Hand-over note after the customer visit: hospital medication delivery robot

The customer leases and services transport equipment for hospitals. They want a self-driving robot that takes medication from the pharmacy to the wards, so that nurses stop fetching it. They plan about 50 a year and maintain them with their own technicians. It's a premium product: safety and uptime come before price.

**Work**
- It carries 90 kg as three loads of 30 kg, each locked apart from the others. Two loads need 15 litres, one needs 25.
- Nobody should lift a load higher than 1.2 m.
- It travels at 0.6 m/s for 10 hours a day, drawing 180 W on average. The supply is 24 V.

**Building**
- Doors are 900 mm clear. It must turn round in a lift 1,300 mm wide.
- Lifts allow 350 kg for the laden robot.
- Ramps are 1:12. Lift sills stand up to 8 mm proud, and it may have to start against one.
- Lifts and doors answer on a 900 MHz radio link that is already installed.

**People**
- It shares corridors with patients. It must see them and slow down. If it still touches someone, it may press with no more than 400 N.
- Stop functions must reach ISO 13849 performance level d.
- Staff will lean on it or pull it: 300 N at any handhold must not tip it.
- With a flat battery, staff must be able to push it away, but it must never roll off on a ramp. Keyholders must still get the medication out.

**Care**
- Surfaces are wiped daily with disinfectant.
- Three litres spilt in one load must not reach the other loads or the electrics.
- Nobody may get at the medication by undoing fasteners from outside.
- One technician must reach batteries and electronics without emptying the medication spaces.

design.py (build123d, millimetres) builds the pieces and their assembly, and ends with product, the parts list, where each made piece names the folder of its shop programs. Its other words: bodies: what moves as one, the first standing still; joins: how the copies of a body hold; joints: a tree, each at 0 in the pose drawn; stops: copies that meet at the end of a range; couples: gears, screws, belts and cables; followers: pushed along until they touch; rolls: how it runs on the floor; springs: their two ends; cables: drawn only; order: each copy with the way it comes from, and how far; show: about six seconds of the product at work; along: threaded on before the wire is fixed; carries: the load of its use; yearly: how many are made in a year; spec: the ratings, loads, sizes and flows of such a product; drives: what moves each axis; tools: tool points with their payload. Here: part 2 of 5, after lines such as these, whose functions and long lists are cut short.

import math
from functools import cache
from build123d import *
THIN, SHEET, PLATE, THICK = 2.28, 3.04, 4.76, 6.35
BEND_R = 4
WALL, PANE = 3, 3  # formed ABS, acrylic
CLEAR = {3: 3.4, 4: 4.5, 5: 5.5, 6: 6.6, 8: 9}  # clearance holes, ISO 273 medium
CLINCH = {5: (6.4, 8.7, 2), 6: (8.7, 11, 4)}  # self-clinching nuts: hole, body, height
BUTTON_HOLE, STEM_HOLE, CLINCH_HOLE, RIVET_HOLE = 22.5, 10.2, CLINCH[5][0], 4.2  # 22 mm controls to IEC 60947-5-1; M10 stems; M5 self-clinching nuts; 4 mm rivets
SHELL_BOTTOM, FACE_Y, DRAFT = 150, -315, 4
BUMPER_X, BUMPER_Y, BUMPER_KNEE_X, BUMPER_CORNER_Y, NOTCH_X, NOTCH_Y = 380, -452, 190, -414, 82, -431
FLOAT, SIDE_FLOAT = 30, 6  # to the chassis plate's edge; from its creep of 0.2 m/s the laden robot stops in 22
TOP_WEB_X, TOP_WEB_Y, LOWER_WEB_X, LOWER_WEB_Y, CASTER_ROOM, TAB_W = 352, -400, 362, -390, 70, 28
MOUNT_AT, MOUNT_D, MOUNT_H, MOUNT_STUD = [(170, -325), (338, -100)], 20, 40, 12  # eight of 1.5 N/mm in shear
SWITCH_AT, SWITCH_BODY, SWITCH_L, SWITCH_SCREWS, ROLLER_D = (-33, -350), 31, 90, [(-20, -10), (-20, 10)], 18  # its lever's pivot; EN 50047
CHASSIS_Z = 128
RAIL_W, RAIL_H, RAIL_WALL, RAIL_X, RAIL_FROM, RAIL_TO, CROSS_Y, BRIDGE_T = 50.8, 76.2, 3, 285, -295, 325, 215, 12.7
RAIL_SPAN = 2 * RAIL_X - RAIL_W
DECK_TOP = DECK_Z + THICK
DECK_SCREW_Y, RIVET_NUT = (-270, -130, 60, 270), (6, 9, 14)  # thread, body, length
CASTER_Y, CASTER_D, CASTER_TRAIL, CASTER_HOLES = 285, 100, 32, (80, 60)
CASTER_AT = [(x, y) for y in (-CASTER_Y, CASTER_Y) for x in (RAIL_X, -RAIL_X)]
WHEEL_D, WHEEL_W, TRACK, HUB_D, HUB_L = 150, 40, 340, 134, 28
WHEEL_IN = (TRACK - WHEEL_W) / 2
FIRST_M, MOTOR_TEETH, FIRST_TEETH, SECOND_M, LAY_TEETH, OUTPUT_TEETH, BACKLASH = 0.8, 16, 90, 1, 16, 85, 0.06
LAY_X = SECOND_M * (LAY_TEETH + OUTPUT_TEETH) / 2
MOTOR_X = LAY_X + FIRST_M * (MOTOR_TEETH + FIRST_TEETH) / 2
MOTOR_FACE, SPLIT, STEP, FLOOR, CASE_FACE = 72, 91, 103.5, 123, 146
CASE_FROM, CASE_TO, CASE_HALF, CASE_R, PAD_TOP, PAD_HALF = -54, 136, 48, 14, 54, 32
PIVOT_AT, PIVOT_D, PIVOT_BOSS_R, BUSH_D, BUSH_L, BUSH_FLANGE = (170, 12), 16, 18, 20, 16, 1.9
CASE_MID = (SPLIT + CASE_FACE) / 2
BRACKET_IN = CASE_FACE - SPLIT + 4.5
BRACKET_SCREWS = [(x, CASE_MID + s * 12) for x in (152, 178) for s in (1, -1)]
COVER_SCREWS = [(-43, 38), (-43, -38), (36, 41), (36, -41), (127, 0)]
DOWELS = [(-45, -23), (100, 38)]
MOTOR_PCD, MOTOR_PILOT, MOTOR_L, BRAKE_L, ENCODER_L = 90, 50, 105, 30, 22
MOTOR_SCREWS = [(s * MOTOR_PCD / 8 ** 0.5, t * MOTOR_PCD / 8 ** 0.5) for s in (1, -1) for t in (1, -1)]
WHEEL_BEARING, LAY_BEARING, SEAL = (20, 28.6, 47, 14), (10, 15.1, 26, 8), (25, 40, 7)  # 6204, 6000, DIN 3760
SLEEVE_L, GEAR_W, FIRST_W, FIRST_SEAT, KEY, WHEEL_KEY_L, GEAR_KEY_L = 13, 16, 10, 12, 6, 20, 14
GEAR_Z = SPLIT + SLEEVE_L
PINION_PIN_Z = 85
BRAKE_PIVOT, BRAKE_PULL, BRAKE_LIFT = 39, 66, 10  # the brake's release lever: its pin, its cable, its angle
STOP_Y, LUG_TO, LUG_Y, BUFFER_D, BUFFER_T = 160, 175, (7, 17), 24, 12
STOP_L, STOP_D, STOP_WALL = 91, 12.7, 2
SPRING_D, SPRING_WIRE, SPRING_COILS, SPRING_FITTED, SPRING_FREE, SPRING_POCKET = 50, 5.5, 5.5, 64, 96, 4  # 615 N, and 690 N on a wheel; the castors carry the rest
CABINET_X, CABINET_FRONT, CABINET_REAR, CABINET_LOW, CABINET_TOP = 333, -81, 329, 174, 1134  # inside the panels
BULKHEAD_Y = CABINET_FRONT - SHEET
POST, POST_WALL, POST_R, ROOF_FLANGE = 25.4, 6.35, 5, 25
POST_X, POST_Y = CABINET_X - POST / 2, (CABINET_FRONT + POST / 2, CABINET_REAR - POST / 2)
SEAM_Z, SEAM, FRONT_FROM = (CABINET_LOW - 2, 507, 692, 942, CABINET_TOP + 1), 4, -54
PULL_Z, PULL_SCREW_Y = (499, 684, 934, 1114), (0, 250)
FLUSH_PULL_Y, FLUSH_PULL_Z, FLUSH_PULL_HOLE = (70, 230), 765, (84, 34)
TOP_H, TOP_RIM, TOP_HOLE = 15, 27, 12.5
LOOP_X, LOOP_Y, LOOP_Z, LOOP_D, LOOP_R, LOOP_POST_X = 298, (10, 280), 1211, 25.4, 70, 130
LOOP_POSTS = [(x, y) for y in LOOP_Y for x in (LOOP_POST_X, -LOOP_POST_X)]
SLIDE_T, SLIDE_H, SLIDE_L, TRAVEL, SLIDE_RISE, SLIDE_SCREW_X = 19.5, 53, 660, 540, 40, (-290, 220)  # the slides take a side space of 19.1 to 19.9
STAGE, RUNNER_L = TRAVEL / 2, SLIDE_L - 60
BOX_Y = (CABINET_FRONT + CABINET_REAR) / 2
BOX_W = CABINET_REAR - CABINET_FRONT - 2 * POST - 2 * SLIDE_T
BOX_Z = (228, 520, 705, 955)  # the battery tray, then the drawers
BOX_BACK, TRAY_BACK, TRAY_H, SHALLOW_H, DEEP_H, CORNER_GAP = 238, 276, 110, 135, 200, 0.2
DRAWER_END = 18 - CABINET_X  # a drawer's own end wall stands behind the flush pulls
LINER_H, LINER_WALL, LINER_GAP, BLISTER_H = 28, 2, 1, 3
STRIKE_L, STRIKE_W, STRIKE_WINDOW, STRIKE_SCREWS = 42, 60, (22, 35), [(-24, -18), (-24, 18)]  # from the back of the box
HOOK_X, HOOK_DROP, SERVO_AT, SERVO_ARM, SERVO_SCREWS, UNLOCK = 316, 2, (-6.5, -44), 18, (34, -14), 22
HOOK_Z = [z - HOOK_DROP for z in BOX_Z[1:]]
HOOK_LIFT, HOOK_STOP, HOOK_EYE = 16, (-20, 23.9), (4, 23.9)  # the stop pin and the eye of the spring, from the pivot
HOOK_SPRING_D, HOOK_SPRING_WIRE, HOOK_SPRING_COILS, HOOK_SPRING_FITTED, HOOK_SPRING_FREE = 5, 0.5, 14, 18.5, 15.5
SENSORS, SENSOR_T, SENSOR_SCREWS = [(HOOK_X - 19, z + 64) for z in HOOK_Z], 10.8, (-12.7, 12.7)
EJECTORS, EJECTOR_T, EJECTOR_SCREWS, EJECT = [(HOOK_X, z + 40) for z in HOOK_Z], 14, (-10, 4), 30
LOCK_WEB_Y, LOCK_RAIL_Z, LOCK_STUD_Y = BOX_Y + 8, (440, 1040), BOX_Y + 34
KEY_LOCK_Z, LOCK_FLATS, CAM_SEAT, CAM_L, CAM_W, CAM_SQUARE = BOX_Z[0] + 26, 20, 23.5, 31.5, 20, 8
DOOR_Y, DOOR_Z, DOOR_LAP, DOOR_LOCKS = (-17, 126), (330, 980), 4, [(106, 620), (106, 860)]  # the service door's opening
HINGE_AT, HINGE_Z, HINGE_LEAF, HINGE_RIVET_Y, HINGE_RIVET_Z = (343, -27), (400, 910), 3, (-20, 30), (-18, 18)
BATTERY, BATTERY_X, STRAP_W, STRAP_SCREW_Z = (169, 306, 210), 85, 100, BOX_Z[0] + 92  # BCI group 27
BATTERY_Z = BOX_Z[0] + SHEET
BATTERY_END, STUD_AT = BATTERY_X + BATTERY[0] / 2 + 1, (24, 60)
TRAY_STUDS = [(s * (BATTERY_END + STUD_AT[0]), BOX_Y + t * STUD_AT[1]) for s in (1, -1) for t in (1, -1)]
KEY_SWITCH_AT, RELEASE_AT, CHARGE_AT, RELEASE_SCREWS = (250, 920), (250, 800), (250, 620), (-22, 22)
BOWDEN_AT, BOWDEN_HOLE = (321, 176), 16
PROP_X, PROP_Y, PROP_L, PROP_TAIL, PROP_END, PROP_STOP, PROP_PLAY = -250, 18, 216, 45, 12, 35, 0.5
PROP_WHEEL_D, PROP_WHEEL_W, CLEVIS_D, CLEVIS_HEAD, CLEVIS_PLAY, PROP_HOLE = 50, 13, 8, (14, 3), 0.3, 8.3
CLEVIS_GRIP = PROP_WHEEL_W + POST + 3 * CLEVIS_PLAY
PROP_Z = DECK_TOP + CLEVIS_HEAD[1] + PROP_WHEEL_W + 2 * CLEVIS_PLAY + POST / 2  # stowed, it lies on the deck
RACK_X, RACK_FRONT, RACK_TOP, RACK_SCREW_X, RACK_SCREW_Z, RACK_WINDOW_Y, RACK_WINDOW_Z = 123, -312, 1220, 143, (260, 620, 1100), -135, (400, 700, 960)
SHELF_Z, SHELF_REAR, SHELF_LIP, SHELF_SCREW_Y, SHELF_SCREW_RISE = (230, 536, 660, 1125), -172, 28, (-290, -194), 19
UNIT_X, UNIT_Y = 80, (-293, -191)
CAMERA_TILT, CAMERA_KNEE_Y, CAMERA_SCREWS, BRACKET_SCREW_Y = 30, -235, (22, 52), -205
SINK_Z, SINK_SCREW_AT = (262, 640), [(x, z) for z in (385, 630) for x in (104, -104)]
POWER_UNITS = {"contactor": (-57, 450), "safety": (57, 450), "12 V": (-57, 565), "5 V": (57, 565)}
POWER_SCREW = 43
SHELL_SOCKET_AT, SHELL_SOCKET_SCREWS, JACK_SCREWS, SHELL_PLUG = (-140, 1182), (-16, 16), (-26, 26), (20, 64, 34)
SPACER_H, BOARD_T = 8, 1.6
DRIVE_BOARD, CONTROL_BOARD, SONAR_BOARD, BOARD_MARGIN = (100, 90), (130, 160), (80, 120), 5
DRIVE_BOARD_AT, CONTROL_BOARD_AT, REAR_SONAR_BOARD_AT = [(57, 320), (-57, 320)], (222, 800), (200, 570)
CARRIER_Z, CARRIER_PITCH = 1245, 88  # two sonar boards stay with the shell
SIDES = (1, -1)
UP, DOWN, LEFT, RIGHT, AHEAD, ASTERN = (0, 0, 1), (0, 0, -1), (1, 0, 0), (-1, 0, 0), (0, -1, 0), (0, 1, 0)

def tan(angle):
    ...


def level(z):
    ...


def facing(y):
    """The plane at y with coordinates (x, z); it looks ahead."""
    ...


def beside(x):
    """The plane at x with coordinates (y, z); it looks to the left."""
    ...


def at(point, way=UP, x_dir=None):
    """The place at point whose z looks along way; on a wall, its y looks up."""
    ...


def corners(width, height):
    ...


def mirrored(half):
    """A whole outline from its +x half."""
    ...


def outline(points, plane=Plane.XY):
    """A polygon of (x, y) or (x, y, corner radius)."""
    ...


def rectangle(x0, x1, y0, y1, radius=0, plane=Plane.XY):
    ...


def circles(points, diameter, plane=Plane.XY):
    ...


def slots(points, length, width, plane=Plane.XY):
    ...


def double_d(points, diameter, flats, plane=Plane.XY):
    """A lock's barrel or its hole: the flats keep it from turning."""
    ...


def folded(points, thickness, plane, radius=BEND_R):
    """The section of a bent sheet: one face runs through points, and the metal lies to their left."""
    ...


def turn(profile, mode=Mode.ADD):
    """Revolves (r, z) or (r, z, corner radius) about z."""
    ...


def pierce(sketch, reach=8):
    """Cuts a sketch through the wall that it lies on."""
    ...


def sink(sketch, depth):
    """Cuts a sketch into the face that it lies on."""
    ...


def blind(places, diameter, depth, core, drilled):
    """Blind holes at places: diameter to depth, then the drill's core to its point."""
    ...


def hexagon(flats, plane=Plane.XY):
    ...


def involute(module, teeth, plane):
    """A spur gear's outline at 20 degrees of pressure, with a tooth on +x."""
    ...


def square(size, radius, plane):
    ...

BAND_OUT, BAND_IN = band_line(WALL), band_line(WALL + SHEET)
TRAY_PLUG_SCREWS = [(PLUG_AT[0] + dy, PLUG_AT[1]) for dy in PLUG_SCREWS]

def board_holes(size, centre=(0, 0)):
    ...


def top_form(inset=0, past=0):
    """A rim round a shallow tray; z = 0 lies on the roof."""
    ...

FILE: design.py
def make_cabinet_top():
    with BuildPart() as top:
        add(top_form())
        add(top_form(WALL, 5), mode=Mode.SUBTRACT)
        pierce(circles(LOOP_POSTS, TOP_HOLE))
    return top.part


LOOP_WALL, LOOP_SPIGOT, LOOP_GAP = 1.6, 8, 0.6


def make_loop_rail():
    """A guard round what rides on top: one tube, its ends welded at the front."""
    front, rear = LOOP_Y
    with BuildLine() as path:
        FilletPolyline((LOOP_GAP / 2, front), (LOOP_X, front), (LOOP_X, rear), (-LOOP_X, rear), (-LOOP_X, front), (-LOOP_GAP / 2, front), radius=LOOP_R)
    with BuildPart() as rail:
        with BuildSketch(Plane((LOOP_GAP / 2, front, 0), z_dir=LEFT)):
            Circle(LOOP_D / 2)
            Circle(LOOP_D / 2 - LOOP_WALL, mode=Mode.SUBTRACT)
        sweep(path=path.wire())
        sink(circles(LOOP_POSTS, LOOP_SPIGOT + 0.2), LOOP_D)
    return rail.part


LOOP_POST_H, LOOP_POST_D, LOOP_THREAD = LOOP_Z - LOOP_D / 2 - CABINET_TOP, 19.05, (6, 15, 5, 20)


def make_loop_post():
    """Its foot stands on the roof, and its shoulder holds the plastic top down without crushing it."""
    r, spigot, foot, shoulder = LOOP_POST_D / 2, LOOP_SPIGOT / 2, TOP_HOLE / 2 - 0.15, WALL + 0.45
    with BuildPart() as post:
        turn([(0, 0), (foot - 0.5, 0), (foot, 0.5), (foot, shoulder), (r, shoulder), (r, LOOP_POST_H - 3), (r - 3, LOOP_POST_H), (spigot, LOOP_POST_H), (spigot, LOOP_POST_H + 4.5), (spigot - 0.5, LOOP_POST_H + 5), (0, LOOP_POST_H + 5)])
        blind([at((0, 0, 0), DOWN)], *LOOP_THREAD)
    return post.part


def make_front(k):
    """The front of the battery tray (0) or of a drawer (1 to 3)."""
    face = beside(-CABINET_X - SHEET)
    with BuildPart() as front:
        extrude(rectangle(FRONT_FROM, CABINET_REAR + SHEET, SEAM_Z[k] + SEAM / 2, SEAM_Z[k + 1] - SEAM / 2, 2, face), SHEET)
        pierce(circles([(y, PULL_Z[k]) for y in PULL_SCREW_Y], CLEAR[3], face))
        if k == 2:
            w, h = FLUSH_PULL_HOLE
            pierce([rectangle(y - w / 2, y + w / 2, FLUSH_PULL_Z - h / 2, FLUSH_PULL_Z + h / 2, 3, face).face() for y in FLUSH_PULL_Y])
    return front.part


def make_battery_front():
    return make_front(0)


def make_lower_front():
    return make_front(1)


def make_middle_front():
    return make_front(2)


def make_upper_front():
    return make_front(3)


PULL_SECTION = [(0, -3.5), (7, -3.5), (7, -7), (9, -7), (9, 3.5), (7, 5), (0, 5)]
PULL_FROM, PULL_TO, PULL_THREAD = FRONT_FROM + 12, CABINET_REAR - 2, (3, 6, 2.5, 7.2)


def make_pull():
    """An extruded finger lip; x stands out from the front, y is up."""
    with BuildPart() as pull:
        extrude(outline(PULL_SECTION, level(PULL_FROM)), PULL_TO - PULL_FROM)
        blind([at((0, 0, y), RIGHT) for y in PULL_SCREW_Y], *PULL_THREAD)
    return pull.part


# ---------------------------------------------------------------- Drawers and locks
BOX_SIDES = BOX_Y - BOX_W / 2, BOX_Y + BOX_W / 2


def make_box(end, back, height, thickness):
    """A folded drawer or tray with closed and welded corners; z = 0 is its underside.
    The front is welded to both side walls and to the end wall, or to its flange where that wall stands back."""
    (y0, y1), edge, gap = BOX_SIDES, BEND_R + thickness, thickness + CORNER_GAP
    head = [(-CABINET_X, height - thickness), (end, height - thickness)] if end > -CABINET_X else [(end, height)]
    with BuildPart() as box:
        extrude(folded([(y0, height), (y0, 0), (y1, 0), (y1, height)], thickness, beside(end + edge)), back - end - 2 * edge)
        extrude(folded([(end, edge + 0.5), (end, 0), (back, 0), (back, edge + 0.5)], thickness, facing(y1 - edge)), BOX_W - 2 * edge)
        for y in (y0 + thickness, y1):
            extrude(rectangle(-CABINET_X, back, edge + 0.5, height, plane=facing(y)), thickness)
        for wall in ([*head, (end, edge + 0.5)], [(back, edge + 0.5), (back, height)]):
            extrude(folded(wall, thickness, facing(y1 - gap)), BOX_W - 2 * gap)
        pierce(circles([(x, SLIDE_RISE) for x in SLIDE_SCREW_X], CLEAR[5], facing(BOX_Y)), BOX_W)
        pierce(circles([(back + x, BOX_Y + y) for x, y in STRIKE_SCREWS], CLEAR[4]))
    return box.part


def make_shallow_drawer():
    return make_box(DRAWER_END, BOX_BACK, SHALLOW_H, THIN)


def make_deep_drawer():
    return make_box(DRAWER_END, BOX_BACK, DEEP_H, THIN)


@cache
def liner_form(inset=0, past=0):
    """The liner's outer form, or with inset the room in it; z = 0 lies on the drawer's floor, and a blister clears the strike's screws."""
    step, (y0, y1), (x, y) = THIN + LINER_GAP + inset - past * tan(DRAFT), BOX_SIDES, STRIKE_SCREWS[1]
    grown = inset * tan(30)
    with BuildPart() as form:
        extrude(rectangle(DRAWER_END + step, BOX_BACK - step, y0 + step, y1 - step, 12 + THIN - step, level(LINER_H + past)), inset - LINER_H - past, taper=DRAFT)
        fillet(form.faces().sort_by(Axis.Z)[0].edges(), 5 - inset)
        blister = rectangle(BOX_BACK + x - 10 - grown, BOX_BACK + x + 10 + grown, BOX_Y - y - 11 - grown, BOX_Y + y + 11 + grown, 9 + grown, level(inset))
        extrude(blister, BLISTER_H, taper=60, mode=Mode.SUBTRACT)
    return form.part


def make_drawer_liner():
    """A seamless tray that holds four litres of a spill, and comes out for washing."""
    with BuildPart() as liner:
        add(liner_form())
        add(liner_form(LINER_WALL, 5), mode=Mode.SUBTRACT)
    return liner.part


def make_battery_tray():
    """The prop drops through the slot in its floor."""
    half, room, axle = POST / 2 + PROP_PLAY, PROP_WHEEL_D / 2 + 3, PROP_Y + PROP_L
    with BuildPart() as tray:
        add(make_box(-CABINET_X, TRAY_BACK, TRAY_H, SHEET))
        pierce(circles([(y, z - BOX_Z[0]) for y, z in TRAY_PLUG_SCREWS], CLEAR[4], beside(TRAY_BACK)))
        pierce(circles(TRAY_STUDS, 6))
        pierce(circles([(0, STRAP_SCREW_Z - BOX_Z[0])], CLINCH_HOLE, facing(BOX_Y)), BOX_W)
        pierce(Pos(PROP_X, 0) * outline(mirrored([(half, PROP_Y - half - 1, 1), (half, axle - room, 3), (room, axle - room, 6), (room, axle + room, 6)])))
    return tray.part


PROP_STOP_AT = (POST + PROP_HOLE) / 2, PROP_STOP  # y and z from the pivot


def make_prop_leg():
    """Once the tray has cleared the bumper it drops by its weight, with its wheel past centre, and stands under the tray's front; it is folded up by hand.
    The pivot is the x axis, and the leg lies along y."""
    inner = POST / 2 - POST_WALL
    with BuildPart() as leg:
        extrude(rectangle(-POST / 2, POST / 2, -POST / 2, POST / 2, POST_R, facing(PROP_L + PROP_END)), PROP_L + PROP_END + PROP_TAIL)
        pierce(rectangle(-inner, inner, -inner, inner, plane=Plane.XZ), PROP_L + PROP_END)
        pierce(circles([(0, 0)], PROP_HOLE, Plane.YZ), POST)
        pierce(circles([(0, PROP_L)], PROP_HOLE), POST)
    return leg.part


def make_prop_lug():
    """Welded into the corner of the tray's floor and side wall; its origin is the pivot, and the leg's tail stops on the upper pin."""
    wall, floor, (y, z), corner = BOX_SIDES[0] + SHEET - PROP_Y, BATTERY_Z - PROP_Z, PROP_STOP_AT, BEND_R + 1
    with BuildPart() as lug:
        extrude(outline([(wall + corner, floor), (y + 14, floor), (y + 14, z + 14, 10), (wall, z + 14), (wall, floor + corner)]), THICK)
        pierce(circles([(0, 0), PROP_STOP_AT], PROP_HOLE))
    return lug.part


def make_battery_strap():
    """It lies over the joint between the batteries, outside the cabinet when the tray is out; its slots let it be pressed down."""
    half, top, z = BOX_W / 2 + 0.1, BATTERY[2], STRAP_SCREW_Z - BATTERY_Z
    with BuildPart() as strap:
        extrude(folded([(-half, z - 20), (-half, top), (half, top), (half, z - 20)], THIN, Plane.YZ), STRAP_W / 2, both=True)
        pierce(slots([(z, 0)], 12, CLEAR[5], Plane.ZX), BOX_W)
    return strap.part


def make_battery_stop():
    with BuildPart() as stop:
        extrude(folded([(0, 30), (0, 0), (STUD_AT[0] + 12, 0)], THIN, Plane.XZ), 100, both=True)
        pierce(circles([(STUD_AT[0], s * STUD_AT[1]) for s in SIDES], CLEAR[6]))
    return stop.part


def make_strike():
    """It lies flat under the floor of the box; the hook drops, or the key lock's cam turns, into its window, about 2 clear of the bar."""
    with BuildPart() as strike:
        extrude(rectangle(-STRIKE_L, STRIKE_L, -STRIKE_W / 2, STRIKE_W / 2, 3), -PLATE)
        pierce(rectangle(*STRIKE_WINDOW, -23, 23, 1))
        pierce(circles(STRIKE_SCREWS, 4))
    return strike.part


def make_hook():
    """A spring on its horn drops the tooth into the strike, in line with the pivot; the ramp rides over it, the servo pushes the tail, and a pin stops its back."""
    x, y = HOOK_EYE
    with BuildPart() as hook:
        extrude(outline([(8, -8, 5), (8, y + 4, 3), (x - 3, y + 4, 3), (x - 3, 15, 1), (-60, 15, 2), (-60, 9), (-48, -3), (-45, -3), (-45, 5, 1), (-18, 5, 4), (-18, -31, 2), (-10, -31, 2), (-10, -8, 2)]), SHEET)
        pierce(circles([(0, 0)], 5.3))
        pierce(circles([HOOK_EYE], 2.5))
    return hook.part


def make_hook_spring():
    return make_tube(HOOK_SPRING_D, HOOK_SPRING_D - 2 * HOOK_SPRING_WIRE, HOOK_SPRING_FITTED, 0)


def make_key_lock_cam():
    """It sits on the square of a key lock, and points along -y."""
    with BuildPart() as cam:
        extrude(rectangle(-CAM_W / 2, CAM_W / 2, -CAM_L, CAM_W / 2, CAM_W / 2 - 0.5), -PLATE)
        pierce(square(CAM_SQUARE + 0.1, 0.3, Plane.XY))
    return cam.part


HOOK_PIN_COLLAR = LOCK_WEB_Y - BOX_Y - SHEET / 2
HOOK_PIN_CLIP, HOOK_MIDDLE, HOOK_STOP_COLLAR = HOOK_PIN_COLLAR + SHEET + 0.25, HOOK_PIN_COLLAR + 0.1 + SHEET / 2, 4.5


def make_rail_pin(collar, groove, groove_d):
    """Its M5 end goes through the lock rail."""
    end, r = HOOK_PIN_CLIP + 2.3, groove_d / 2
    with BuildPart() as pin:
        turn([(0, -11), (1.9, -11), (2.5, -10.4), (2.5, -1.5), (1.9, -1.5), (1.9, 0), (5.25, 0), (5.25, collar), (2.5, collar),
              (2.5, groove), (r, groove), (r, groove + 0.8), (2.5, groove + 0.8), (2.5, end - 0.3), (2.2, end), (0, end)])
    return pin.part


def make_hook_pin():
    """The groove takes a DIN 6799 clip."""
    return make_rail_pin(HOOK_PIN_COLLAR, HOOK_PIN_CLIP, 4)


def make_hook_stop():
    """The groove takes the eye of the spring."""
    return make_rail_pin(HOOK_STOP_COLLAR, HOOK_MIDDLE - 0.4, 3.4)


SERVOS = [(HOOK_X + SERVO_AT[0], z + SERVO_AT[1]) for z in HOOK_Z]


def make_lock_rail():
    """It carries the drawers' locks, and keeps the cams of the service door."""
    web, cam = facing(LOCK_WEB_Y), CABINET_X + SHEET - CAM_SEAT
    with BuildPart() as rail:
        extrude(folded([(HOOK_X - 30, LOCK_WEB_Y), (CABINET_X, LOCK_WEB_Y), (CABINET_X, LOCK_STUD_Y + 10)], SHEET, level(LOCK_RAIL_Z[0])), LOCK_RAIL_Z[1] - LOCK_RAIL_Z[0])
        pierce(circles([(HOOK_X + dx, z + dz) for z in HOOK_Z for dx, dz in ((0, 0), HOOK_STOP)], 5.2, web))
        pierce(circles([(x, z + dz) for x, z in SENSORS for dz in SENSOR_SCREWS] + [(x + dx, z) for x, z in EJECTORS for dx in EJECTOR_SCREWS], 3, web))
        for x, z in SERVOS:
            pierce(rectangle(x - 10.3, x + 10.3, z - 10.3, z + 30.3, 0.5, web))
            pierce(circles([(x, z + dz) for dz in SERVO_SCREWS], 3, web))
        for _, z in DOOR_LOCKS:
            pierce(rectangle(cam - PLATE - 1, cam + 0.5, z - 24, z + CAM_W / 2 + 2, 1, web))
        pierce(circles([(LOCK_STUD_Y, z) for z in HOOK_Z], CLEAR[5], beside(CABINET_X)))
    return rail.part


# ---------------------------------------------------------------- Chassis
HALVES = [Location(), Rot(0, 0, 180)]  # front and rear bumper; left and right drive unit
UNITS = [half * Pos(0, 0, WHEEL_D / 2) * Plane.YZ.location for half in HALVES]
BRACKETS = [Pos(2 * CASE_MID * (s > 0), 0, 0) * UNITS[1] for s in SIDES]
BRACKET_HOLES = [(s * z, -x) for s in SIDES for x, z in BRACKET_SCREWS]
CASTER_SCREWS = [(x + dx, y + dy) for x, y in CASTER_AT for dx, dy in corners(*CASTER_HOLES)]


def both_ways(points):
    return [(s * x, s * y, *r) for s in SIDES for x, y, *r in points]


MOUNTS, SWITCH_HOLES = both_ways(mirrored(MOUNT_AT)), both_ways([(SWITCH_AT[0] + x, SWITCH_AT[1] + y) for x, y in SWITCH_SCREWS])


def make_chassis_plate():
    """Its edge ends the bumper's float. Arms and motors swing through its opening; the bays leave room to draw each wheel off its shaft."""
    face, room = level(CHASSIS_Z), WHEEL_IN + WHEEL_W + HUB_L + 4
    with BuildPart() as plate:
        (ear, nose), knee, corner = [(x, y + FLOAT, *r) for x, y, *r in BAND_IN[:3]]
        notch = NOTCH_Y + WALL + FLOAT + 1
        front = mirrored([(ear, notch, 6), (ear, nose, 6), knee, (corner[0] - SIDE_FLOAT, *corner[1:])])
        extrude(outline(both_ways(front[4:] + front[:4]), face), PLATE)
        pierce(outline(mirrored([(CASE_FACE + 6, -CASE_TO - 2, 6), (CASE_FACE + 6, -72, 4), (room, -72, 6), (room, 72, 6), (CASE_FACE + 6, 72, 4), (CASE_FACE + 6, CASE_TO + 5, 6)]), face))
        for s in SIDES:
            pierce(rectangle(-150, 150, *sorted((s * 262, s * 330)), 20, face))
        pierce(circles(CASTER_SCREWS + mirrored([(CASE_MID, STOP_Y)]), CLEAR[8], face))
        pierce(circles(BRACKET_HOLES + MOUNTS, CLEAR[6], face))
        pierce(circles(SWITCH_HOLES, CLEAR[4], face))
        pierce(circles([BOWDEN_AT], BOWDEN_HOLE, face))
    return plate.part


def make_rail(start, end, nuts=()):
    """Rectangular tube along y, standing on z = 0."""
    with BuildPart() as rail:
        extrude(rectangle(-RAIL_W / 2, RAIL_W / 2, 0, RAIL_H, 2 * RAIL_WALL, facing(end)), end - start)
        extrude(rectangle(RAIL_WALL - RAIL_W / 2, RAIL_W / 2 - RAIL_WALL, RAIL_WALL, RAIL_H - RAIL_WALL, RAIL_WALL, facing(end)), end - start, mode=Mode.SUBTRACT)
        if nuts:
            pierce(circles([(0, y) for y in nuts], RIVET_NUT[1], level(RAIL_H)))
    return rail.part


def make_side_rail():
    return make_rail(RAIL_FROM, RAIL_TO, DECK_SCREW_Y)


def make_cross_rail():
    return make_rail(-RAIL_SPAN / 2, RAIL_SPAN / 2)


def make_spring_bridge():
    with BuildPart() as bridge:
        extrude(rectangle(-RAIL_SPAN / 2, RAIL_SPAN / 2, -RAIL_W / 2, RAIL_W / 2), -BRIDGE_T)
        pierce(circles(mirrored([(CASE_MID, 0)]), 12), BRIDGE_T)
    return bridge.part


def make_spring():
    with BuildPart() as spring:
        turn([(SPRING_D / 2 - SPRING_WIRE, 0), (SPRING_D / 2, 0), (SPRING_D / 2, SPRING_FITTED), (SPRING_D / 2 - SPRING_WIRE, SPRING_FITTED)])
    return spring.part


ADJUSTER_L, ADJUSTER_FLANGE, ADJUSTER_SLOT = 29, 4, (2.4, 2.5)
ADJUSTER_NECK = ADJUSTER_FLANGE + 4


def make_spring_adjuster():
    """The spring's upper seat on an M12 stem, slotted for a screwdriver."""
    with BuildPart() as seat:
        turn([(0, -6), (17.5, -6), (18.5, -5), (18.5, 0), (25, 0), (25, ADJUSTER_FLANGE), (4.75, ADJUSTER_FLANGE), (4.75, ADJUSTER_NECK), (6, ADJUSTER_NECK), (6, ADJUSTER_L - 1.2), (4.8, ADJUSTER_L), (0, ADJUSTER_L)])
        sink(rectangle(-7, 7, -ADJUSTER_SLOT[0] / 2, ADJUSTER_SLOT[0] / 2, plane=level(ADJUSTER_L)), ADJUSTER_SLOT[1])
    return seat.part


def make_tube(outside, bore, length, edge=0.4):
    """A sleeve with broken edges."""
    r, b = outside / 2, bore / 2
    with BuildPart() as tube:
        turn([(b, 0), (r - edge, 0), (r, edge), (r, length - edge), (r - edge, length), (b, length)] if edge else [(b, 0), (r, 0), (r, length), (b, length)])
    return tube.part


def make_stop_sleeve():
    return make_tube(STOP_D, STOP_D - 2 * STOP_WALL, STOP_L, 0)


def make_buffer():
    return make_tube(BUFFER_D, STOP_D - 0.4, BUFFER_T, 0)


def make_pivot_bracket():
    """In the drive unit's coordinates; both eyes are reamed in line after bending."""
    (x, y), top, half = PIVOT_AT, CHASSIS_Z - WHEEL_D / 2, BRACKET_IN / 2 + THICK
    with BuildPart() as bracket:
        section = [(y - 18, CASE_MID - half), (top, CASE_MID - half), (top, CASE_MID + half), (y - 18, CASE_MID + half)]
        extrude(folded(section, THICK, beside(x - 29), 7), 50)
        pierce(circles([PIVOT_AT], PIVOT_D, level(CASE_MID)), BRACKET_IN)
        pierce(circles(BRACKET_SCREWS, 6, facing(top)))
    return bracket.part


PIN_CLIP = BRACKET_IN / 2 + THICK + 0.3


def make_pivot_pin():
    r, end = PIVOT_D / 2 - 0.02, PIN_CLIP + 4.5
    half = [(r, PIN_CLIP), (6, PIN_CLIP), (6, PIN_CLIP + 1.5), (r, PIN_CLIP + 1.5), (r, end - 1), (r - 1, end), (0, end)]
    with BuildPart() as pin:
        turn([(x, -z) for x, z in half[::-1]] + half)
    return pin.part


def make_pivot_bush():
    r, bore = BUSH_D / 2 + 0.02, PIVOT_D / 2 + 0.015
    with BuildPart() as bush:
        turn([(bore, -BUSH_L), (r - 0.5, -BUSH_L), (r, 1 - BUSH_L), (r, 0), (12.5, 0), (12.5, BUSH_FLANGE), (bore + 0.5, BUSH_FLANGE), (bore, BUSH_FLANGE - 0.5)])
    return bush.part


# ---------------------------------------------------------------- Drive unit
def case_outline(side, plane=Plane.XY):
    """The greased gear case is the swing arm: spring pad on top, pivot ahead, stop lug behind."""
    (x, y), r, (low, high) = PIVOT_AT, PIVOT_BOSS_R, LUG_Y
    pad = [(PAD_HALF + 14, CASE_HALF, 10.5), (PAD_HALF, PAD_TOP, 4), (-PAD_HALF, PAD_TOP, 4)]
    left = [(CASE_TO, -CASE_HALF, CASE_R), (CASE_TO, low, 10.5), (LUG_TO, low), (LUG_TO, high), (CASE_TO, high, 10.5), (CASE_TO, CASE_HALF, CASE_R), *pad,
            (-100, y + r, 30), (-x - r, y + r, r - 1), (-x - r, y - r, r - 1), (-110, y - r, 40), (CASE_FROM, -26, 10.5)]
    right = [(CASE_TO - 2, -CASE_HALF, 30), (x + r, y - r + 4, r - 1), (x + r, y + r, r - 1), (CASE_TO + 8, y + r, 12), (CASE_TO - 8, CASE_HALF, CASE_R), *pad,
             (CASE_FROM, CASE_HALF - 4, 8), (CASE_FROM, high, 10.5), (-LUG_TO, high), (-LUG_TO, low), (18 - STOP_Y, low, 30), (CASE_FROM, -10, 10.5)]
    return outline([(CASE_FROM, -CASE_HALF, CASE_R), *(left if side > 0 else right)], plane)


def case_pivot(side):
    return -side * PIVOT_AT[0], PIVOT_AT[1]


def cover_outline(plane=Plane.XY):
    return rectangle(CASE_FROM, CASE_TO, -CASE_HALF, CASE_HALF, CASE_R, plane)


GEAR_ROOM = [(0, SECOND_M * (OUTPUT_TEETH + 2) + 4, FLOOR), (LAY_X, 32, FLOOR), (LAY_X, FIRST_M * (FIRST_TEETH + 2) + 4, STEP), (MOTOR_X, 24, STEP)]  # x, diameter, floor
SHOULDER_BORE, LIP_BORE, LAY_RELIEF, RELIEF, END_PLAY, LUG_HOLE, PINION_HOLE, COUNTERBORE = 38, 32, 19, 1.5, 0.2, 18, 22, (9.5, 5.5)
SEAL_Z, SPRING_SEAT_D, PILOT_DEPTH = FLOOR + WHEEL_BEARING[3] + 0.5, SPRING_D + 2, 3
CASE_SEATS = [(0, WHEEL_BEARING[2], FLOOR + WHEEL_BEARING[3]), (0, SEAL[1], SEAL_Z + SEAL[2]), (LAY_X, LAY_BEARING[2], FLOOR + LAY_BEARING[3])]
CASE_RELIEFS = [(0, LIP_BORE, CASE_FACE), (LAY_X, LAY_RELIEF, FLOOR + LAY_BEARING[3] + RELIEF)]
COVER_SEATS = [(0, WHEEL_BEARING[2], WHEEL_BEARING[3] + END_PLAY), (LAY_X, LAY_BEARING[2], LAY_BEARING[3] + END_PLAY)]  # x, diameter, depth
COVER_RELIEFS = [(x, diameter, depth + RELIEF) for (x, _, depth), diameter in zip(COVER_SEATS, (SHOULDER_BORE, LAY_RELIEF))]
CASE_THREAD, MOTOR_THREAD, CASE_DOWEL, COVER_DOWEL = (5, 13, 4.2, 16), (5, 13, 4.2, 15.5), (5, 10, 4.8, 12), (5.02, 8, 4.8, 10)  # diameter, depth, drill, drilled depth


def make_case(side):
    with BuildPart() as case:
        extrude(case_outline(side, level(SPLIT)), CASE_FACE - SPLIT)
        for x, diameter, floor in GEAR_ROOM + CASE_SEATS + CASE_RELIEFS:
            sink(circles([(x, 0)], diameter, level(floor)), floor - SPLIT)
        sink(circles([case_pivot(side)], BUSH_D, level(CASE_FACE)), CASE_FACE - SPLIT)
        blind([at((*p, SPLIT), DOWN) for p in COVER_SCREWS], *CASE_THREAD)
        blind([at((*p, SPLIT), DOWN) for p in DOWELS], *CASE_DOWEL)
        extrude(circles([(0, CASE_MID)], SPRING_SEAT_D, facing(PAD_TOP)), SPRING_POCKET, mode=Mode.SUBTRACT)
        pierce(circles([(side * STOP_Y, CASE_MID)], LUG_HOLE, facing(LUG_Y[1])), 13)
    return case.part


def make_left_gear_case():
    return make_case(1)


def make_gear_case():
    return make_case(-1)

def make_gear_cover():
    face = level(SPLIT)
    with BuildPart() as cover:
        extrude(cover_outline(level(MOTOR_FACE)), SPLIT - MOTOR_FACE)
        for x, diameter, depth in COVER_SEATS + COVER_RELIEFS:
            sink(circles([(x, 0)], diameter, face), depth)
        sink(circles([(MOTOR_X, 0)], PINION_HOLE, face), SPLIT - MOTOR_FACE)
        sink(circles(COVER_SCREWS, CLEAR[5], face), SPLIT - MOTOR_FACE)
        sink(circles(COVER_SCREWS, COUNTERBORE[0], level(MOTOR_FACE)), -COUNTERBORE[1])
        sink(circles([(MOTOR_X, 0)], MOTOR_PILOT, level(MOTOR_FACE)), -PILOT_DEPTH)
        blind([at((*p, SPLIT)) for p in DOWELS], *COVER_DOWEL)
        blind([at((MOTOR_X + x, y, MOTOR_FACE), DOWN) for x, y in MOTOR_SCREWS], *MOTOR_THREAD)
    return cover.part


SHAFT_FROM, SHAFT_COLLAR, SHAFT_TO, SHAFT_THREAD = SPLIT - WHEEL_BEARING[3], GEAR_Z + GEAR_W, WHEEL_IN + HUB_L - 1, (8, 15, 6.8, 19)
KEYS = [(GEAR_Z + GEAR_W / 2, GEAR_KEY_L), (WHEEL_IN + HUB_L / 2 - 1, WHEEL_KEY_L)]  # middle, length
KEY_SEAT, KEY_TOP, KEY_BORE, KEYWAY = 6.5, 12.8, 20.02, KEY + 0.02  # DIN 6885 on 20 mm: the floors of both keyways, from the axis


def key_outline(length, plane):
    return slots([(0, 0)], length, KEY, plane)


def make_wheel_shaft():
    r, collar = WHEEL_BEARING[0] / 2, SHAFT_COLLAR
    with BuildPart() as shaft:
        turn([(0, SHAFT_FROM), (r - 1, SHAFT_FROM), (r, SHAFT_FROM + 1), (r, collar), (12.5, collar), (12.5, FLOOR), (r, FLOOR), (r, SHAFT_TO - 1), (r - 1, SHAFT_TO), (0, SHAFT_TO)])
        blind([at((0, 0, SHAFT_TO))], *SHAFT_THREAD)
        for middle, length in KEYS:
            extrude(key_outline(length, Plane((KEY_SEAT, 0, middle), UP, LEFT)), KEY, mode=Mode.SUBTRACT)
    return shaft.part


def make_shaft_sleeve():
    return make_tube(SEAL[0], KEY_BORE, SLEEVE_L)


def keyed_bore(length):
    sink(circles([(0, 0)], KEY_BORE), -length)
    sink(rectangle(0, KEY_TOP, -KEYWAY / 2, KEYWAY / 2), -length)


def lightening(radius):
    return [(radius * math.cos(math.radians(a)), radius * math.sin(math.radians(a))) for a in range(30, 360, 60)]


GEAR_HOLES, HUB_HOLES = (lightening(28), 15), (lightening(40), 24)


def make_output_gear():
    with BuildPart() as gear:
        extrude(involute(SECOND_M, OUTPUT_TEETH, Plane.XY), GEAR_W)
        keyed_bore(GEAR_W)
        sink(circles(*GEAR_HOLES), -GEAR_W)
    return gear.part


LAY_TEETH_Z, LAY_ENDS, LAY_SEAT = (SPLIT + 1 + FIRST_W, FLOOR - 2), (SPLIT - LAY_BEARING[3], FLOOR + LAY_BEARING[3]), FIRST_SEAT + 0.03


def make_layshaft():
    """The second pinion is cut on the shaft; the first gear is pressed on beside it."""
    r, seat, (low, high) = LAY_BEARING[0] / 2, LAY_SEAT / 2, LAY_ENDS
    with BuildPart() as shaft:
        turn([(0, low), (r - 0.6, low), (r, low + 0.6), (r, SPLIT), (seat - 0.3, SPLIT), (seat, SPLIT + 0.8), (seat, LAY_TEETH_Z[0]), (6.5, LAY_TEETH_Z[0]), (6.5, FLOOR), (r, FLOOR), (r, high - 0.6), (r - 0.6, high), (0, high)])
        extrude(involute(SECOND_M, LAY_TEETH, level(LAY_TEETH_Z[0])), LAY_TEETH_Z[1] - LAY_TEETH_Z[0])
    return shaft.part


def make_first_gear():
    with BuildPart() as gear:
        extrude(involute(FIRST_M, FIRST_TEETH, Plane.XY), FIRST_W)
        sink(circles([(0, 0)], FIRST_SEAT), -FIRST_W)
    return gear.part


PINION_BORE, PINION_PIN, PINION_Z = 8.02, 3, (PINION_PIN_Z - 5, SPLIT + 0.5, SPLIT + 1.5 + FIRST_W)  # hub, teeth, end


def make_motor_pinion():
    hub, teeth, end = PINION_Z
    with BuildPart() as pinion:
        extrude(circles([(0, 0)], 12, level(hub)), teeth - hub)
        extrude(involute(FIRST_M, MOTOR_TEETH, level(teeth)), end - teeth)
        sink(circles([(0, 0)], PINION_BORE, level(end)), end - hub)
        pierce(circles([(0, PINION_PIN_Z)], PINION_PIN, Plane.YZ))
    return pinion.part


HUB_RECESS = 116


def make_hub():
    r = HUB_D / 2
    with BuildPart() as hub:
        turn([(0, 0), (r, 0), (r, WHEEL_W), (HUB_RECESS / 2, WHEEL_W), (HUB_RECESS / 2, HUB_L, 1), (0, HUB_L)])
        keyed_bore(HUB_L)
        sink(circles(*HUB_HOLES), -HUB_L)
    return hub.part


def make_tyre():
    with BuildPart() as tyre:
        turn([(HUB_D / 2, 0), (WHEEL_D / 2, 0, 4), (WHEEL_D / 2, WHEEL_W, 4), (HUB_D / 2, WHEEL_W)])
    return tyre.part


# ---------------------------------------------------------------- Rack, heat sink and boards
SHELF_SCREWS = [(y, z + SHELF_SCREW_RISE) for z in SHELF_Z for y in SHELF_SCREW_Y]
UNIT_SCREWS = [(s * UNIT_X, y) for y in UNIT_Y for s in SIDES]
SHELL_SOCKET_HOLES = [(SHELL_SOCKET_AT[0], SHELL_SOCKET_AT[1] + dz) for dz in SHELL_SOCKET_SCREWS]


def make_rack_web(side):
    face = beside(RACK_X)
    with BuildPart() as web:
        extrude(folded([(RACK_SCREW_X + 10, BULKHEAD_Y), (RACK_X, BULKHEAD_Y), (RACK_X, RACK_FRONT)], SHEET, level(DECK_TOP)), RACK_TOP - DECK_TOP)
        pierce(circles([(RACK_SCREW_X, z) for z in RACK_SCREW_Z], CLEAR[5], facing(BULKHEAD_Y)))
        pierce(circles(SHELF_SCREWS, CLEAR[3], face))
        pierce(rectangle(RACK_WINDOW_Y - 28, RACK_WINDOW_Y + 28, 360, 520, 20, face))
        for z in RACK_WINDOW_Z[1:]:
            pierce(rectangle(RACK_WINDOW_Y - 28, RACK_WINDOW_Y + 28, z - 50, z + 50, 20, face))
        if side > 0:
            pierce(circles(SHELL_SOCKET_HOLES, CLEAR[4], face))
        else:
            mirror(about=Plane.YZ, mode=Mode.REPLACE)
    return web.part


def make_left_web():
    return make_rack_web(1)


def make_right_web():
    return make_rack_web(-1)


def make_shelf():
    half = RACK_X - 0.1
    with BuildPart() as shelf:
        extrude(folded([(-half, SHELF_LIP), (-half, 0), (half, 0), (half, SHELF_LIP)], SHEET, facing(SHELF_REAR)), SHELF_REAR - RACK_FRONT)
        pierce(circles([(y, SHELF_SCREW_RISE) for y in SHELF_SCREW_Y], 3, Plane.YZ), RACK_X)
        pierce(circles(UNIT_SCREWS, CLEAR[4]))
        pierce(circles(mirrored([(15, BRACKET_SCREW_Y)]), 3))
        pierce(slots([(0, y) for y in (-280, -258, -236)], 120, 12))  # air for the card cage
    return shelf.part


CAMERA_SEAT = Pos(0, CAMERA_KNEE_Y, 0) * Rot(CAMERA_TILT, 0, 0) * Pos(0, 0, -THIN)  # the underside of the bracket's sloping leg


def make_camera_bracket():
    tip = (CAMERA_KNEE_Y - 66 * math.cos(math.radians(CAMERA_TILT)), -66 * math.sin(math.radians(CAMERA_TILT)))
    with BuildPart() as bracket:
        extrude(folded([(BRACKET_SCREW_Y + 10, 0), (CAMERA_KNEE_Y, 0), tip], THIN, Plane.YZ), 25, both=True)
        pierce(circles(mirrored([(15, BRACKET_SCREW_Y)]), CLEAR[3]))
        pierce(circles([(0, -d) for d in CAMERA_SCREWS], CLEAR[4], Plane(CAMERA_SEAT)))
    return bracket.part


POWER_SCREWS = [(x + s * POWER_SCREW, z) for x, z in POWER_UNITS.values() for s in SIDES]


def make_heat_sink_plate():
    face = facing(BULKHEAD_Y)
    with BuildPart() as plate:
        extrude(rectangle(8 - RACK_X, RACK_X - 8, SINK_Z[0], SINK_Z[1], 6, face), THICK)
        pierce(circles(SINK_SCREW_AT, 5, face))
        pierce(circles(POWER_SCREWS, 4, face))
        pierce(circles([p for centre in DRIVE_BOARD_AT for p in board_holes(DRIVE_BOARD, centre)], 3, face))
    return plate.part


def make_board_carrier():
    """Bonded inside the shell's nose."""
    w, h = CARRIER_PITCH / 2 + SONAR_BOARD[0] / 2, SONAR_BOARD[1] / 2
    with BuildPart() as carrier:
        extrude(rectangle(-w, w, -h, h, 4), THICK)
        for s in SIDES:
            pierce(circles(board_holes(SONAR_BOARD, (s * CARRIER_PITCH / 2, 0)), 3))
            pierce(rectangle(*sorted((s * 18, s * (w - 14))), 16 - h, h - 16, 8))
    return carrier.part


def make_board(size):
    w, h = size
    with BuildPart() as board:
        extrude(rectangle(-w / 2, w / 2, -h / 2, h / 2, 3), BOARD_T)
        pierce(circles(board_holes(size), 3.2))
    return board.part


def make_drive_board():
    return make_board(DRIVE_BOARD)


def make_control_board():
    return make_board(CONTROL_BOARD)


def make_sonar_board():
    return make_board(SONAR_BOARD)


# ---------------------------------------------------------------- Bought parts
PITCH = {3: 0.5, 4: 0.7, 5: 0.8, 6: 1, 8: 1.25, 10: 0.75, 12: 1.75, 22: 1.5}
HEX_KEY = {"cap": {3: 2.5, 4: 3, 5: 4, 6: 5, 8: 6}, "button": {3: 2, 4: 2.5, 5: 3, 6: 4}}
HEAD = {"cap": {3: (5.5, 3), 4: (7, 4), 5: (8.5, 5), 6: (10, 6), 8: (13, 8)}, "button": {3: (5.7, 1.65), 4: (7.6, 2.2), 5: (9.5, 2.75), 6: (10.5, 3.3)}}


@cache
def make_screw(kind, d, length):
    """ISO 4762 cap screws and ISO 7380 button heads."""
    (across, high), tip = HEAD[kind][d], min(0.6, 0.12 * d)
    r = across / 2
    head = [(r, high * 0.9), (r - high * 0.1, high)] if kind == "cap" else [(r, high * 0.15), (r * 0.9, high * 0.4), (r * 0.47, high)]
    with BuildPart() as screw:
        turn([(0, -length), (d / 2 - tip, -length), (d / 2, tip - length), (d / 2, 0), (r, 0), *head, (0, high)])
        sink(hexagon(HEX_KEY[kind][d], level(high)), high * 0.55)
    return screw.part


@cache
def make_nut(d, flats, height, collar=0):
    with BuildPart() as nut:
        extrude(hexagon(flats), height)
        if collar:
            extrude(circles([(0, 0)], flats * 0.92, level(height)), collar)
        pierce(circles([(0, 0)], d), 20)
    return nut.part


FLANGE_NUT = (5, 8, 5, 11.8, 1)  # DIN 6923 M5: thread, flats, height, the flange's diameter and thickness


def make_flange_nut():
    """Its flange covers the wide stud hole of a post."""
    d, flats, height, flange, thickness = FLANGE_NUT
    with BuildPart() as nut:
        extrude(hexagon(flats), height)
        extrude(circles([(0, 0)], flange), thickness)
        pierce(circles([(0, 0)], d), 20)
    return nut.part


@cache
def make_ring(bore, outside, height):
    """Washers, bearing rings, seals and inserts."""
    return make_tube(outside, bore, height, 0)


def make_clip(groove, outside, thickness):
    with BuildPart() as clip:
        add(make_ring(groove, outside, thickness))
        pierce(outline([(0, 0), (outside, -outside * 0.75), (outside, outside * 0.75)]))
    return clip.part


def make_pin(d, length):
    e = d / 10
    with BuildPart() as pin:
        turn([(0, 0), (d / 2 - e, 0), (d / 2, e), (d / 2, length - e), (d / 2 - e, length), (0, length)])
    return pin.part


def make_key(length):
    with BuildPart() as key:
        extrude(key_outline(length, Plane((KEY_SEAT, 0, 0), UP, LEFT)), KEY)
    return key.part


def make_turned(*profile):
    with BuildPart() as part:
        turn(profile)
    return part.part


@cache
def make_clinch_nut(d):
    hole, body, height = CLINCH[d]
    return make_turned((d / 2, -0.9), (hole / 2, -0.9), (hole / 2, 0), (body / 2, 0), (body / 2, height), (d / 2, height))


def make_thumb_screw():
    """DIN 464 M5 x 10."""
    return make_turned((0, -10), (1.9, -10), (2.5, -9.4), (2.5, 0), (5, 0), (5, 7.5, 1), (10, 7.5), (10, 11.5, 0.4), (0, 11.5))


def make_clevis_pin():
    """Its groove takes a DIN 6799 clip."""
    r, (head, high), end = CLEVIS_D / 2, CLEVIS_HEAD, CLEVIS_GRIP + 4
    return make_turned((0, -high), (head / 2 - 1, -high), (head / 2, 1 - high), (head / 2, 0), (r, 0), (r, CLEVIS_GRIP), (3, CLEVIS_GRIP), (3, CLEVIS_GRIP + 0.75),
                       (r, CLEVIS_GRIP + 0.75), (r, end - 1), (r - 1, end), (0, end))


def make_prop_wheel():
    return make_turned((PROP_HOLE / 2, 0), (PROP_WHEEL_D / 2, 0, 3), (PROP_WHEEL_D / 2, PROP_WHEEL_W, 3), (PROP_HOLE / 2, PROP_WHEEL_W))


def make_bumper_switch():
    """It lies on its back under the chassis plate; its origin is on the lever's pivot."""
    half = SWITCH_BODY / 2
    with BuildPart() as switch:
        extrude(rectangle(half - SWITCH_L, half, -half, half, 3), -SWITCH_BODY)
        sink(circles([(0, 0)], 8.06, level(-SWITCH_BODY)), -12)
        pierce(circles(SWITCH_SCREWS, 4.3), SWITCH_BODY)
    return switch.part


def make_switch_lever():
    """Its roller lies on the middle of the lower web's inner edge, and follows it over the whole float."""
    x, y, top = -SWITCH_AT[0], LOWER_WEB_Y + ROLLER_D / 2 - SWITCH_AT[1], -SWITCH_BODY - 0.05
    with BuildPart() as lever:
        extrude(circles([(0, 0)], 8, level(top + 12)), -12)
        extrude(circles([(0, 0)], 14, level(top)), -6)
        extrude(Pos(x / 2, y / 2, top - 2) * Rot(0, 0, math.degrees(math.atan2(y, x))) * slots([(0, 0)], math.hypot(x, y) + 10, 10), -4)
        extrude(circles([(x, y)], ROLLER_D, level(top - 6)), -10)
    return lever.part


def make_spacer():
    with BuildPart() as spacer:
        extrude(hexagon(5.5), SPACER_H)
        extrude(circles([(0, 0)], 3), -5)
        sink(circles([(0, 0)], 3, level(SPACER_H)), 6)
    return spacer.part


MOTOR_BACK = MOTOR_FACE - MOTOR_L
BRAKE_BACK = MOTOR_BACK - BRAKE_L
ENCODER_BACK = BRAKE_BACK - ENCODER_L
MOTOR_LEAD, BRAKE_LEAD, ENCODER_LEAD = (0, 44, MOTOR_BACK + 18), (0, 39, MOTOR_BACK - 8), (0, 28, BRAKE_BACK - 11)
BRAKE_LEVER_Z = BRAKE_BACK + 14


def make_motor_stator():
    with BuildPart() as stator:
        extrude(rectangle(-40, 40, -40, 40, 8, level(MOTOR_FACE)), -8)
        turn([(0, MOTOR_FACE + 2.5), (MOTOR_PILOT / 2 - 0.02, MOTOR_FACE + 2.5), (MOTOR_PILOT / 2 - 0.02, MOTOR_FACE - 8), (37, MOTOR_FACE - 8), (37, MOTOR_BACK, 3), (0, MOTOR_BACK)])
        extrude(circles([(0, MOTOR_LEAD[2])], 16, facing(MOTOR_LEAD[1])), 10)
        sink(circles([(0, 0)], 51, level(MOTOR_FACE - 12)), MOTOR_L - 24)
        pierce(circles([(0, 0)], 8.06), MOTOR_L)
        pierce(circles(MOTOR_SCREWS, CLEAR[5], level(MOTOR_FACE)))
    return stator.part


def make_motor_rotor():
    """Shaft, armature, commutator, brake disc and code wheel."""
    with BuildPart() as rotor:
        extrude(circles([(0, 0)], 8, level(ENCODER_BACK + 5)), PINION_Z[2] - ENCODER_BACK - 5)
        for diameter, start, length in ((50, MOTOR_BACK + 28, MOTOR_L - 40.1), (26, MOTOR_BACK + 12.1, 16), (54, MOTOR_BACK - 9, 5), (40, BRAKE_BACK - 10, 1.5)):
            extrude(circles([(0, 0)], diameter, level(start)), length)
        pierce(circles([(0, PINION_PIN_Z)], PINION_PIN, Plane.YZ))
    return rotor.part


def make_brake():
    with BuildPart() as brake:
        turn([(4.5, BRAKE_BACK), (35, BRAKE_BACK, 2), (35, MOTOR_BACK), (28, MOTOR_BACK), (28, MOTOR_BACK - 9.3), (4.5, MOTOR_BACK - 9.3)])
        extrude(circles([(0, BRAKE_LEAD[2])], 8, facing(BRAKE_LEAD[1])), 6)
        for y in (7, -4.1):
            extrude(rectangle(33, BRAKE_PIVOT + 4, BRAKE_LEVER_Z - 4, BRAKE_LEVER_Z + 4, 1, facing(y)), 2.9)
        extrude(circles([(BRAKE_PIVOT, BRAKE_LEVER_Z)], 3, facing(0)), 6, both=True)
        extrude(rectangle(33, BRAKE_PULL + 6, -6, 6, 1, level(MOTOR_BACK)), -3)  # the sheath's abutment
        pierce(circles([(BRAKE_PULL, 0)], 5.2, level(MOTOR_BACK)), 4)
    return brake.part


def make_brake_lever():
    with BuildPart() as lever:
        extrude(circles([(BRAKE_PIVOT, BRAKE_LEVER_Z)], 7, facing(0)), 4, both=True)
        extrude(rectangle(BRAKE_PIVOT, BRAKE_PULL + 4, -4, 4, plane=level(BRAKE_LEVER_Z)), 2, both=True)
        pierce(circles([(BRAKE_PIVOT, BRAKE_LEVER_Z)], 3.06, facing(0)))
    return lever.part


def make_release_case():
    """z looks outward from the panel; its stub takes both sheaths and the switch's lead."""
    with BuildPart() as case:
        add(make_unit(40, 60, 14, [(0, y) for y in RELEASE_SCREWS]))
        extrude(circles([(0, 0)], 22), -28)
        sink(circles([(0, 0)], 12.06, level(14)), 20)
    return case.part


def make_release_lever():
    with BuildPart() as lever:
        extrude(circles([(0, 0)], 12, level(-5.95)), 21)
        extrude(circles([(0, 0)], 26, level(14.05)), 14)
        extrude(rectangle(-8, 8, -95, 0, 7, level(20)), 8)
    return lever.part


def make_encoder():
    return make_turned((0, ENCODER_BACK), (28, ENCODER_BACK, 4), (28, BRAKE_BACK), (24, BRAKE_BACK), (24, ENCODER_BACK + 3), (0, ENCODER_BACK + 3))


def make_caster_plate():
    with BuildPart() as plate:
        extrude(rectangle(-50, 50, -42.5, 42.5, 8, level(CHASSIS_Z)), -4)
        turn([(0, CHASSIS_Z), (34, CHASSIS_Z), (34, 115, 3), (8, 115), (8, 107.9), (14, 107.9), (14, 104), (0, 104)])
        pierce(circles(corners(*CASTER_HOLES), CLEAR[8], level(CHASSIS_Z)))
    return plate.part


def make_caster_fork():
    axle = (CASTER_TRAIL, CASTER_D / 2)
    with BuildPart() as fork:
        turn([(8.04, 108), (33, 108), (33, 114.95), (8.04, 114.95)])
        for x in (18, -21):
            extrude(outline([(-25, 108.5), (-25, 95, 10), (axle[0] - 8, axle[1] - 14, 9), (axle[0] + 16, axle[1] - 8, 9), (25, 108.5)], beside(x)), 3)
        extrude(circles([axle], 12, Plane.YZ), 24, both=True)
    return fork.part


def make_caster_wheel():
    r = CASTER_D / 2
    half = [(6.04, 17.8), (14, 17.8), (16, 8), (r - 14, 8), (r - 12, 16), (r, 16, 7)]
    return make_turned(*half, *[(p[0], -p[1], *p[2:]) for p in half[::-1]])


def make_rubber_mount():
    r, h = MOUNT_D / 2, MOUNT_H
    return make_turned((0, -MOUNT_STUD), (3, -MOUNT_STUD), (3, 0), (r, 0), (r, 2), (r - 1.5, h / 2), (r, h - 2), (r, h), (3, h), (3, h - 9), (0, h - 9))


def make_stud(d, length):
    return make_turned((0, 0), (d / 2, 0), (d / 2, length - 0.6), (d / 2 - 0.6, length), (0, length))


def make_rivet():
    return make_turned((0, 2.4), (2.4, 1.7), (3.5, 0), (2, 0), (2, -6), (3.5, -6), (2.4, -7.7), (0, -8.4))


def slide_member(half, length, lugs):
    """One member of a slide, from half its section in (z, y); z stands out from the posts. Its lugs, (from the front, z from, z to), end the travel."""
    with BuildPart() as member:
        extrude(outline([(y, z) for z, y in half] + [(-y, z) for z, y in half[::-1]], beside(-CABINET_X)), length)
        for x, low, high in lugs:
            for s in SIDES:
                extrude(rectangle(x - CABINET_X, x + 3 - CABINET_X, *sorted((s * 8, s * 13)), plane=level(low)), high - low)
    return member.part


def make_slide_rail():
    with BuildPart() as rail:
        add(slide_member([(0, SLIDE_H / 2), (13, SLIDE_H / 2), (13, 23), (10, 23), (10, 21), (7, 21), (7, 23), (2, 23)], SLIDE_L, [(0, 1, 4.8), (SLIDE_L - 3, 1, 7)]))
        pierce(circles(mirrored([(POST_X, 0)]), CLEAR[5]))
    return rail.part


def make_slide_middle():
    half = [(5, 22.92), (6.92, 22.92), (6.92, 20.92), (10.08, 20.92), (10.08, 22.92), (17, 22.92), (17, 18), (14, 18), (14, 16), (11, 16), (11, 18), (7, 18)]
    with BuildPart() as middle:
        add(slide_member(half, SLIDE_L - 3, [(0, 6, 13), (STAGE + 3, 2.5, 6)]))
        pierce(circles(mirrored([(POST_X, 0)]), 12))
    return middle.part


def make_slide_runner():
    half = [(SLIDE_T, 17.92), (14.08, 17.92), (14.08, 15.92), (10.92, 15.92), (10.92, 17.92), (9, 17.92), (9, 13.5), (15.5, 13.5)]
    with BuildPart() as runner:
        add(slide_member(half, RUNNER_L, [(STAGE + 3, 9, 16)]))
        pierce(circles([(x, 0) for x in SLIDE_SCREW_X], 5, level(SLIDE_T)), 4)
        pierce(circles([(-POST_X, 0)], 12, level(SLIDE_T)), 4)
    return runner.part


def make_flush_pull():
    (w, h), grip = FLUSH_PULL_HOLE, SHEET
    with BuildPart() as pull:
        extrude(rectangle(-52, 52, -24, 24, 5), 1.5)
        extrude(rectangle(0.1 - w / 2, w / 2 - 0.1, 0.1 - h / 2, h / 2 - 0.1, 3), -18)
        for s in SIDES:
            extrude(outline([(s * (h / 2 - 0.5), -grip - 0.05), (s * (h / 2 + 0.5), -grip - 0.05), (s * (h / 2 - 0.5), -grip - 6)], Plane.YZ), 12, both=True)
        sink(rectangle(1.6 - w / 2, w / 2 - 1.6, 1.6 - h / 2, h / 2 - 1.6, 2, level(1.5)), 18)
    return pull.part


def make_servo_case():
    """z = 0 is the face of its lugs, the shaft looks along z."""
    with BuildPart() as case:
        extrude(rectangle(-10, 10, -10, 30, 1, level(-31)), 35)
        extrude(rectangle(-9, 9, -18, 38, 1), 2.5)
        sink(circles([(0, 0)], 6.06, level(4)), 8)
        pierce(circles([(0, y) for y in SERVO_SCREWS], CLEAR[3]))
    return case.part


def make_servo_arm():
    face = LOCK_WEB_Y - BOX_Y - 2
    with BuildPart() as arm:
        extrude(circles([(0, 0)], 6, level(-3.95)), face + 4)
        extrude(circles([(0, 0)], 9, level(face)), 4)
        extrude(rectangle(-2.5, 2.5, 0, SERVO_ARM, plane=level(face)), 4)
        extrude(circles([(0, SERVO_ARM)], 7, level(face)), 4)
    return arm.part


def make_drawer_sensor():
    """It lies on its side, and looks along +x at the back of its drawer."""
    with BuildPart() as sensor:
        extrude(rectangle(-17, 3, -15.5, 15.5, 1), SENSOR_T)
        pierce(circles([(0, y) for y in SENSOR_SCREWS], 3.2), SENSOR_T)
    return sensor.part


EJECTOR_NOSE = BOX_BACK + 4 - HOOK_X
EJECTOR_BORE = (EJECTOR_NOSE + 3, EJECTOR_NOSE + 3 + EJECT + 6)


def make_ejector():
    """It lies on the lock rail. Its spring throws a freed drawer out, so that fingers go behind the front, and one that hasn't latched can't look shut."""
    axis = (0, EJECTOR_T / 2)
    with BuildPart() as case:
        extrude(rectangle(EJECTOR_NOSE, EJECTOR_SCREWS[1] + 4, -7, 7, 1), EJECTOR_T)
        sink(circles([axis], 10.06, beside(EJECTOR_BORE[1])), EJECT + 6)
        sink(circles([axis], 8.06, beside(EJECTOR_BORE[0])), 3)
        pierce(circles([(x, 0) for x in EJECTOR_SCREWS], CLEAR[3]), EJECTOR_T)
    return case.part


def make_ejector_pin():
    axis = (0, EJECTOR_T / 2)
    with BuildPart() as pin:
        extrude(circles([axis], 10, beside(EJECTOR_BORE[1])), -6)
        extrude(circles([axis], 8, beside(EJECTOR_BORE[1])), BOX_BACK - HOOK_X - EJECTOR_BORE[1])
    return pin.part


def make_key_lock():
    """Fitted from outside, with its nut inside; z looks outward from the panel's inner face."""
    with BuildPart() as lock:
        extrude(double_d([(0, 0)], 22, LOCK_FLATS, level(SHEET)), -SHEET - CAM_SEAT + 1.5)
        turn([(0, SHEET), (14, SHEET), (14, SHEET + 1), (12, SHEET + 3), (0, SHEET + 3)])
        pierce(circles([(0, 0)], 14.06), CAM_SEAT)
    return lock.part


def make_key_plug():
    end, face = -CAM_SEAT - PLATE + 0.3, SHEET + 4.5
    with BuildPart() as plug:
        turn([(0, -CAM_SEAT), (8, -CAM_SEAT), (8, 1.45 - CAM_SEAT), (7, 1.45 - CAM_SEAT), (7, SHEET + 3.05), (9, SHEET + 3.05), (9, face), (0, face)])
        extrude(square(CAM_SQUARE, 1, level(end)), PLATE)
        sink(circles([(0, 0)], 5, level(end)), -10)
        sink(rectangle(-1, 1, -4.5, 4.5, plane=level(face)), 12)
    return plug.part


def make_key_switch():
    with BuildPart() as switch:
        turn([(0, 5), (9, 5), (9, 4), (14.5, 4, 2), (14.5, 0), (9.5, 0), (9.5, -36), (0, -36)])
        extrude(double_d([(0, 0)], 22, LOCK_FLATS), -16)
    return switch.part


HINGE_SEAT = CABINET_X + SHEET - HINGE_AT[0]
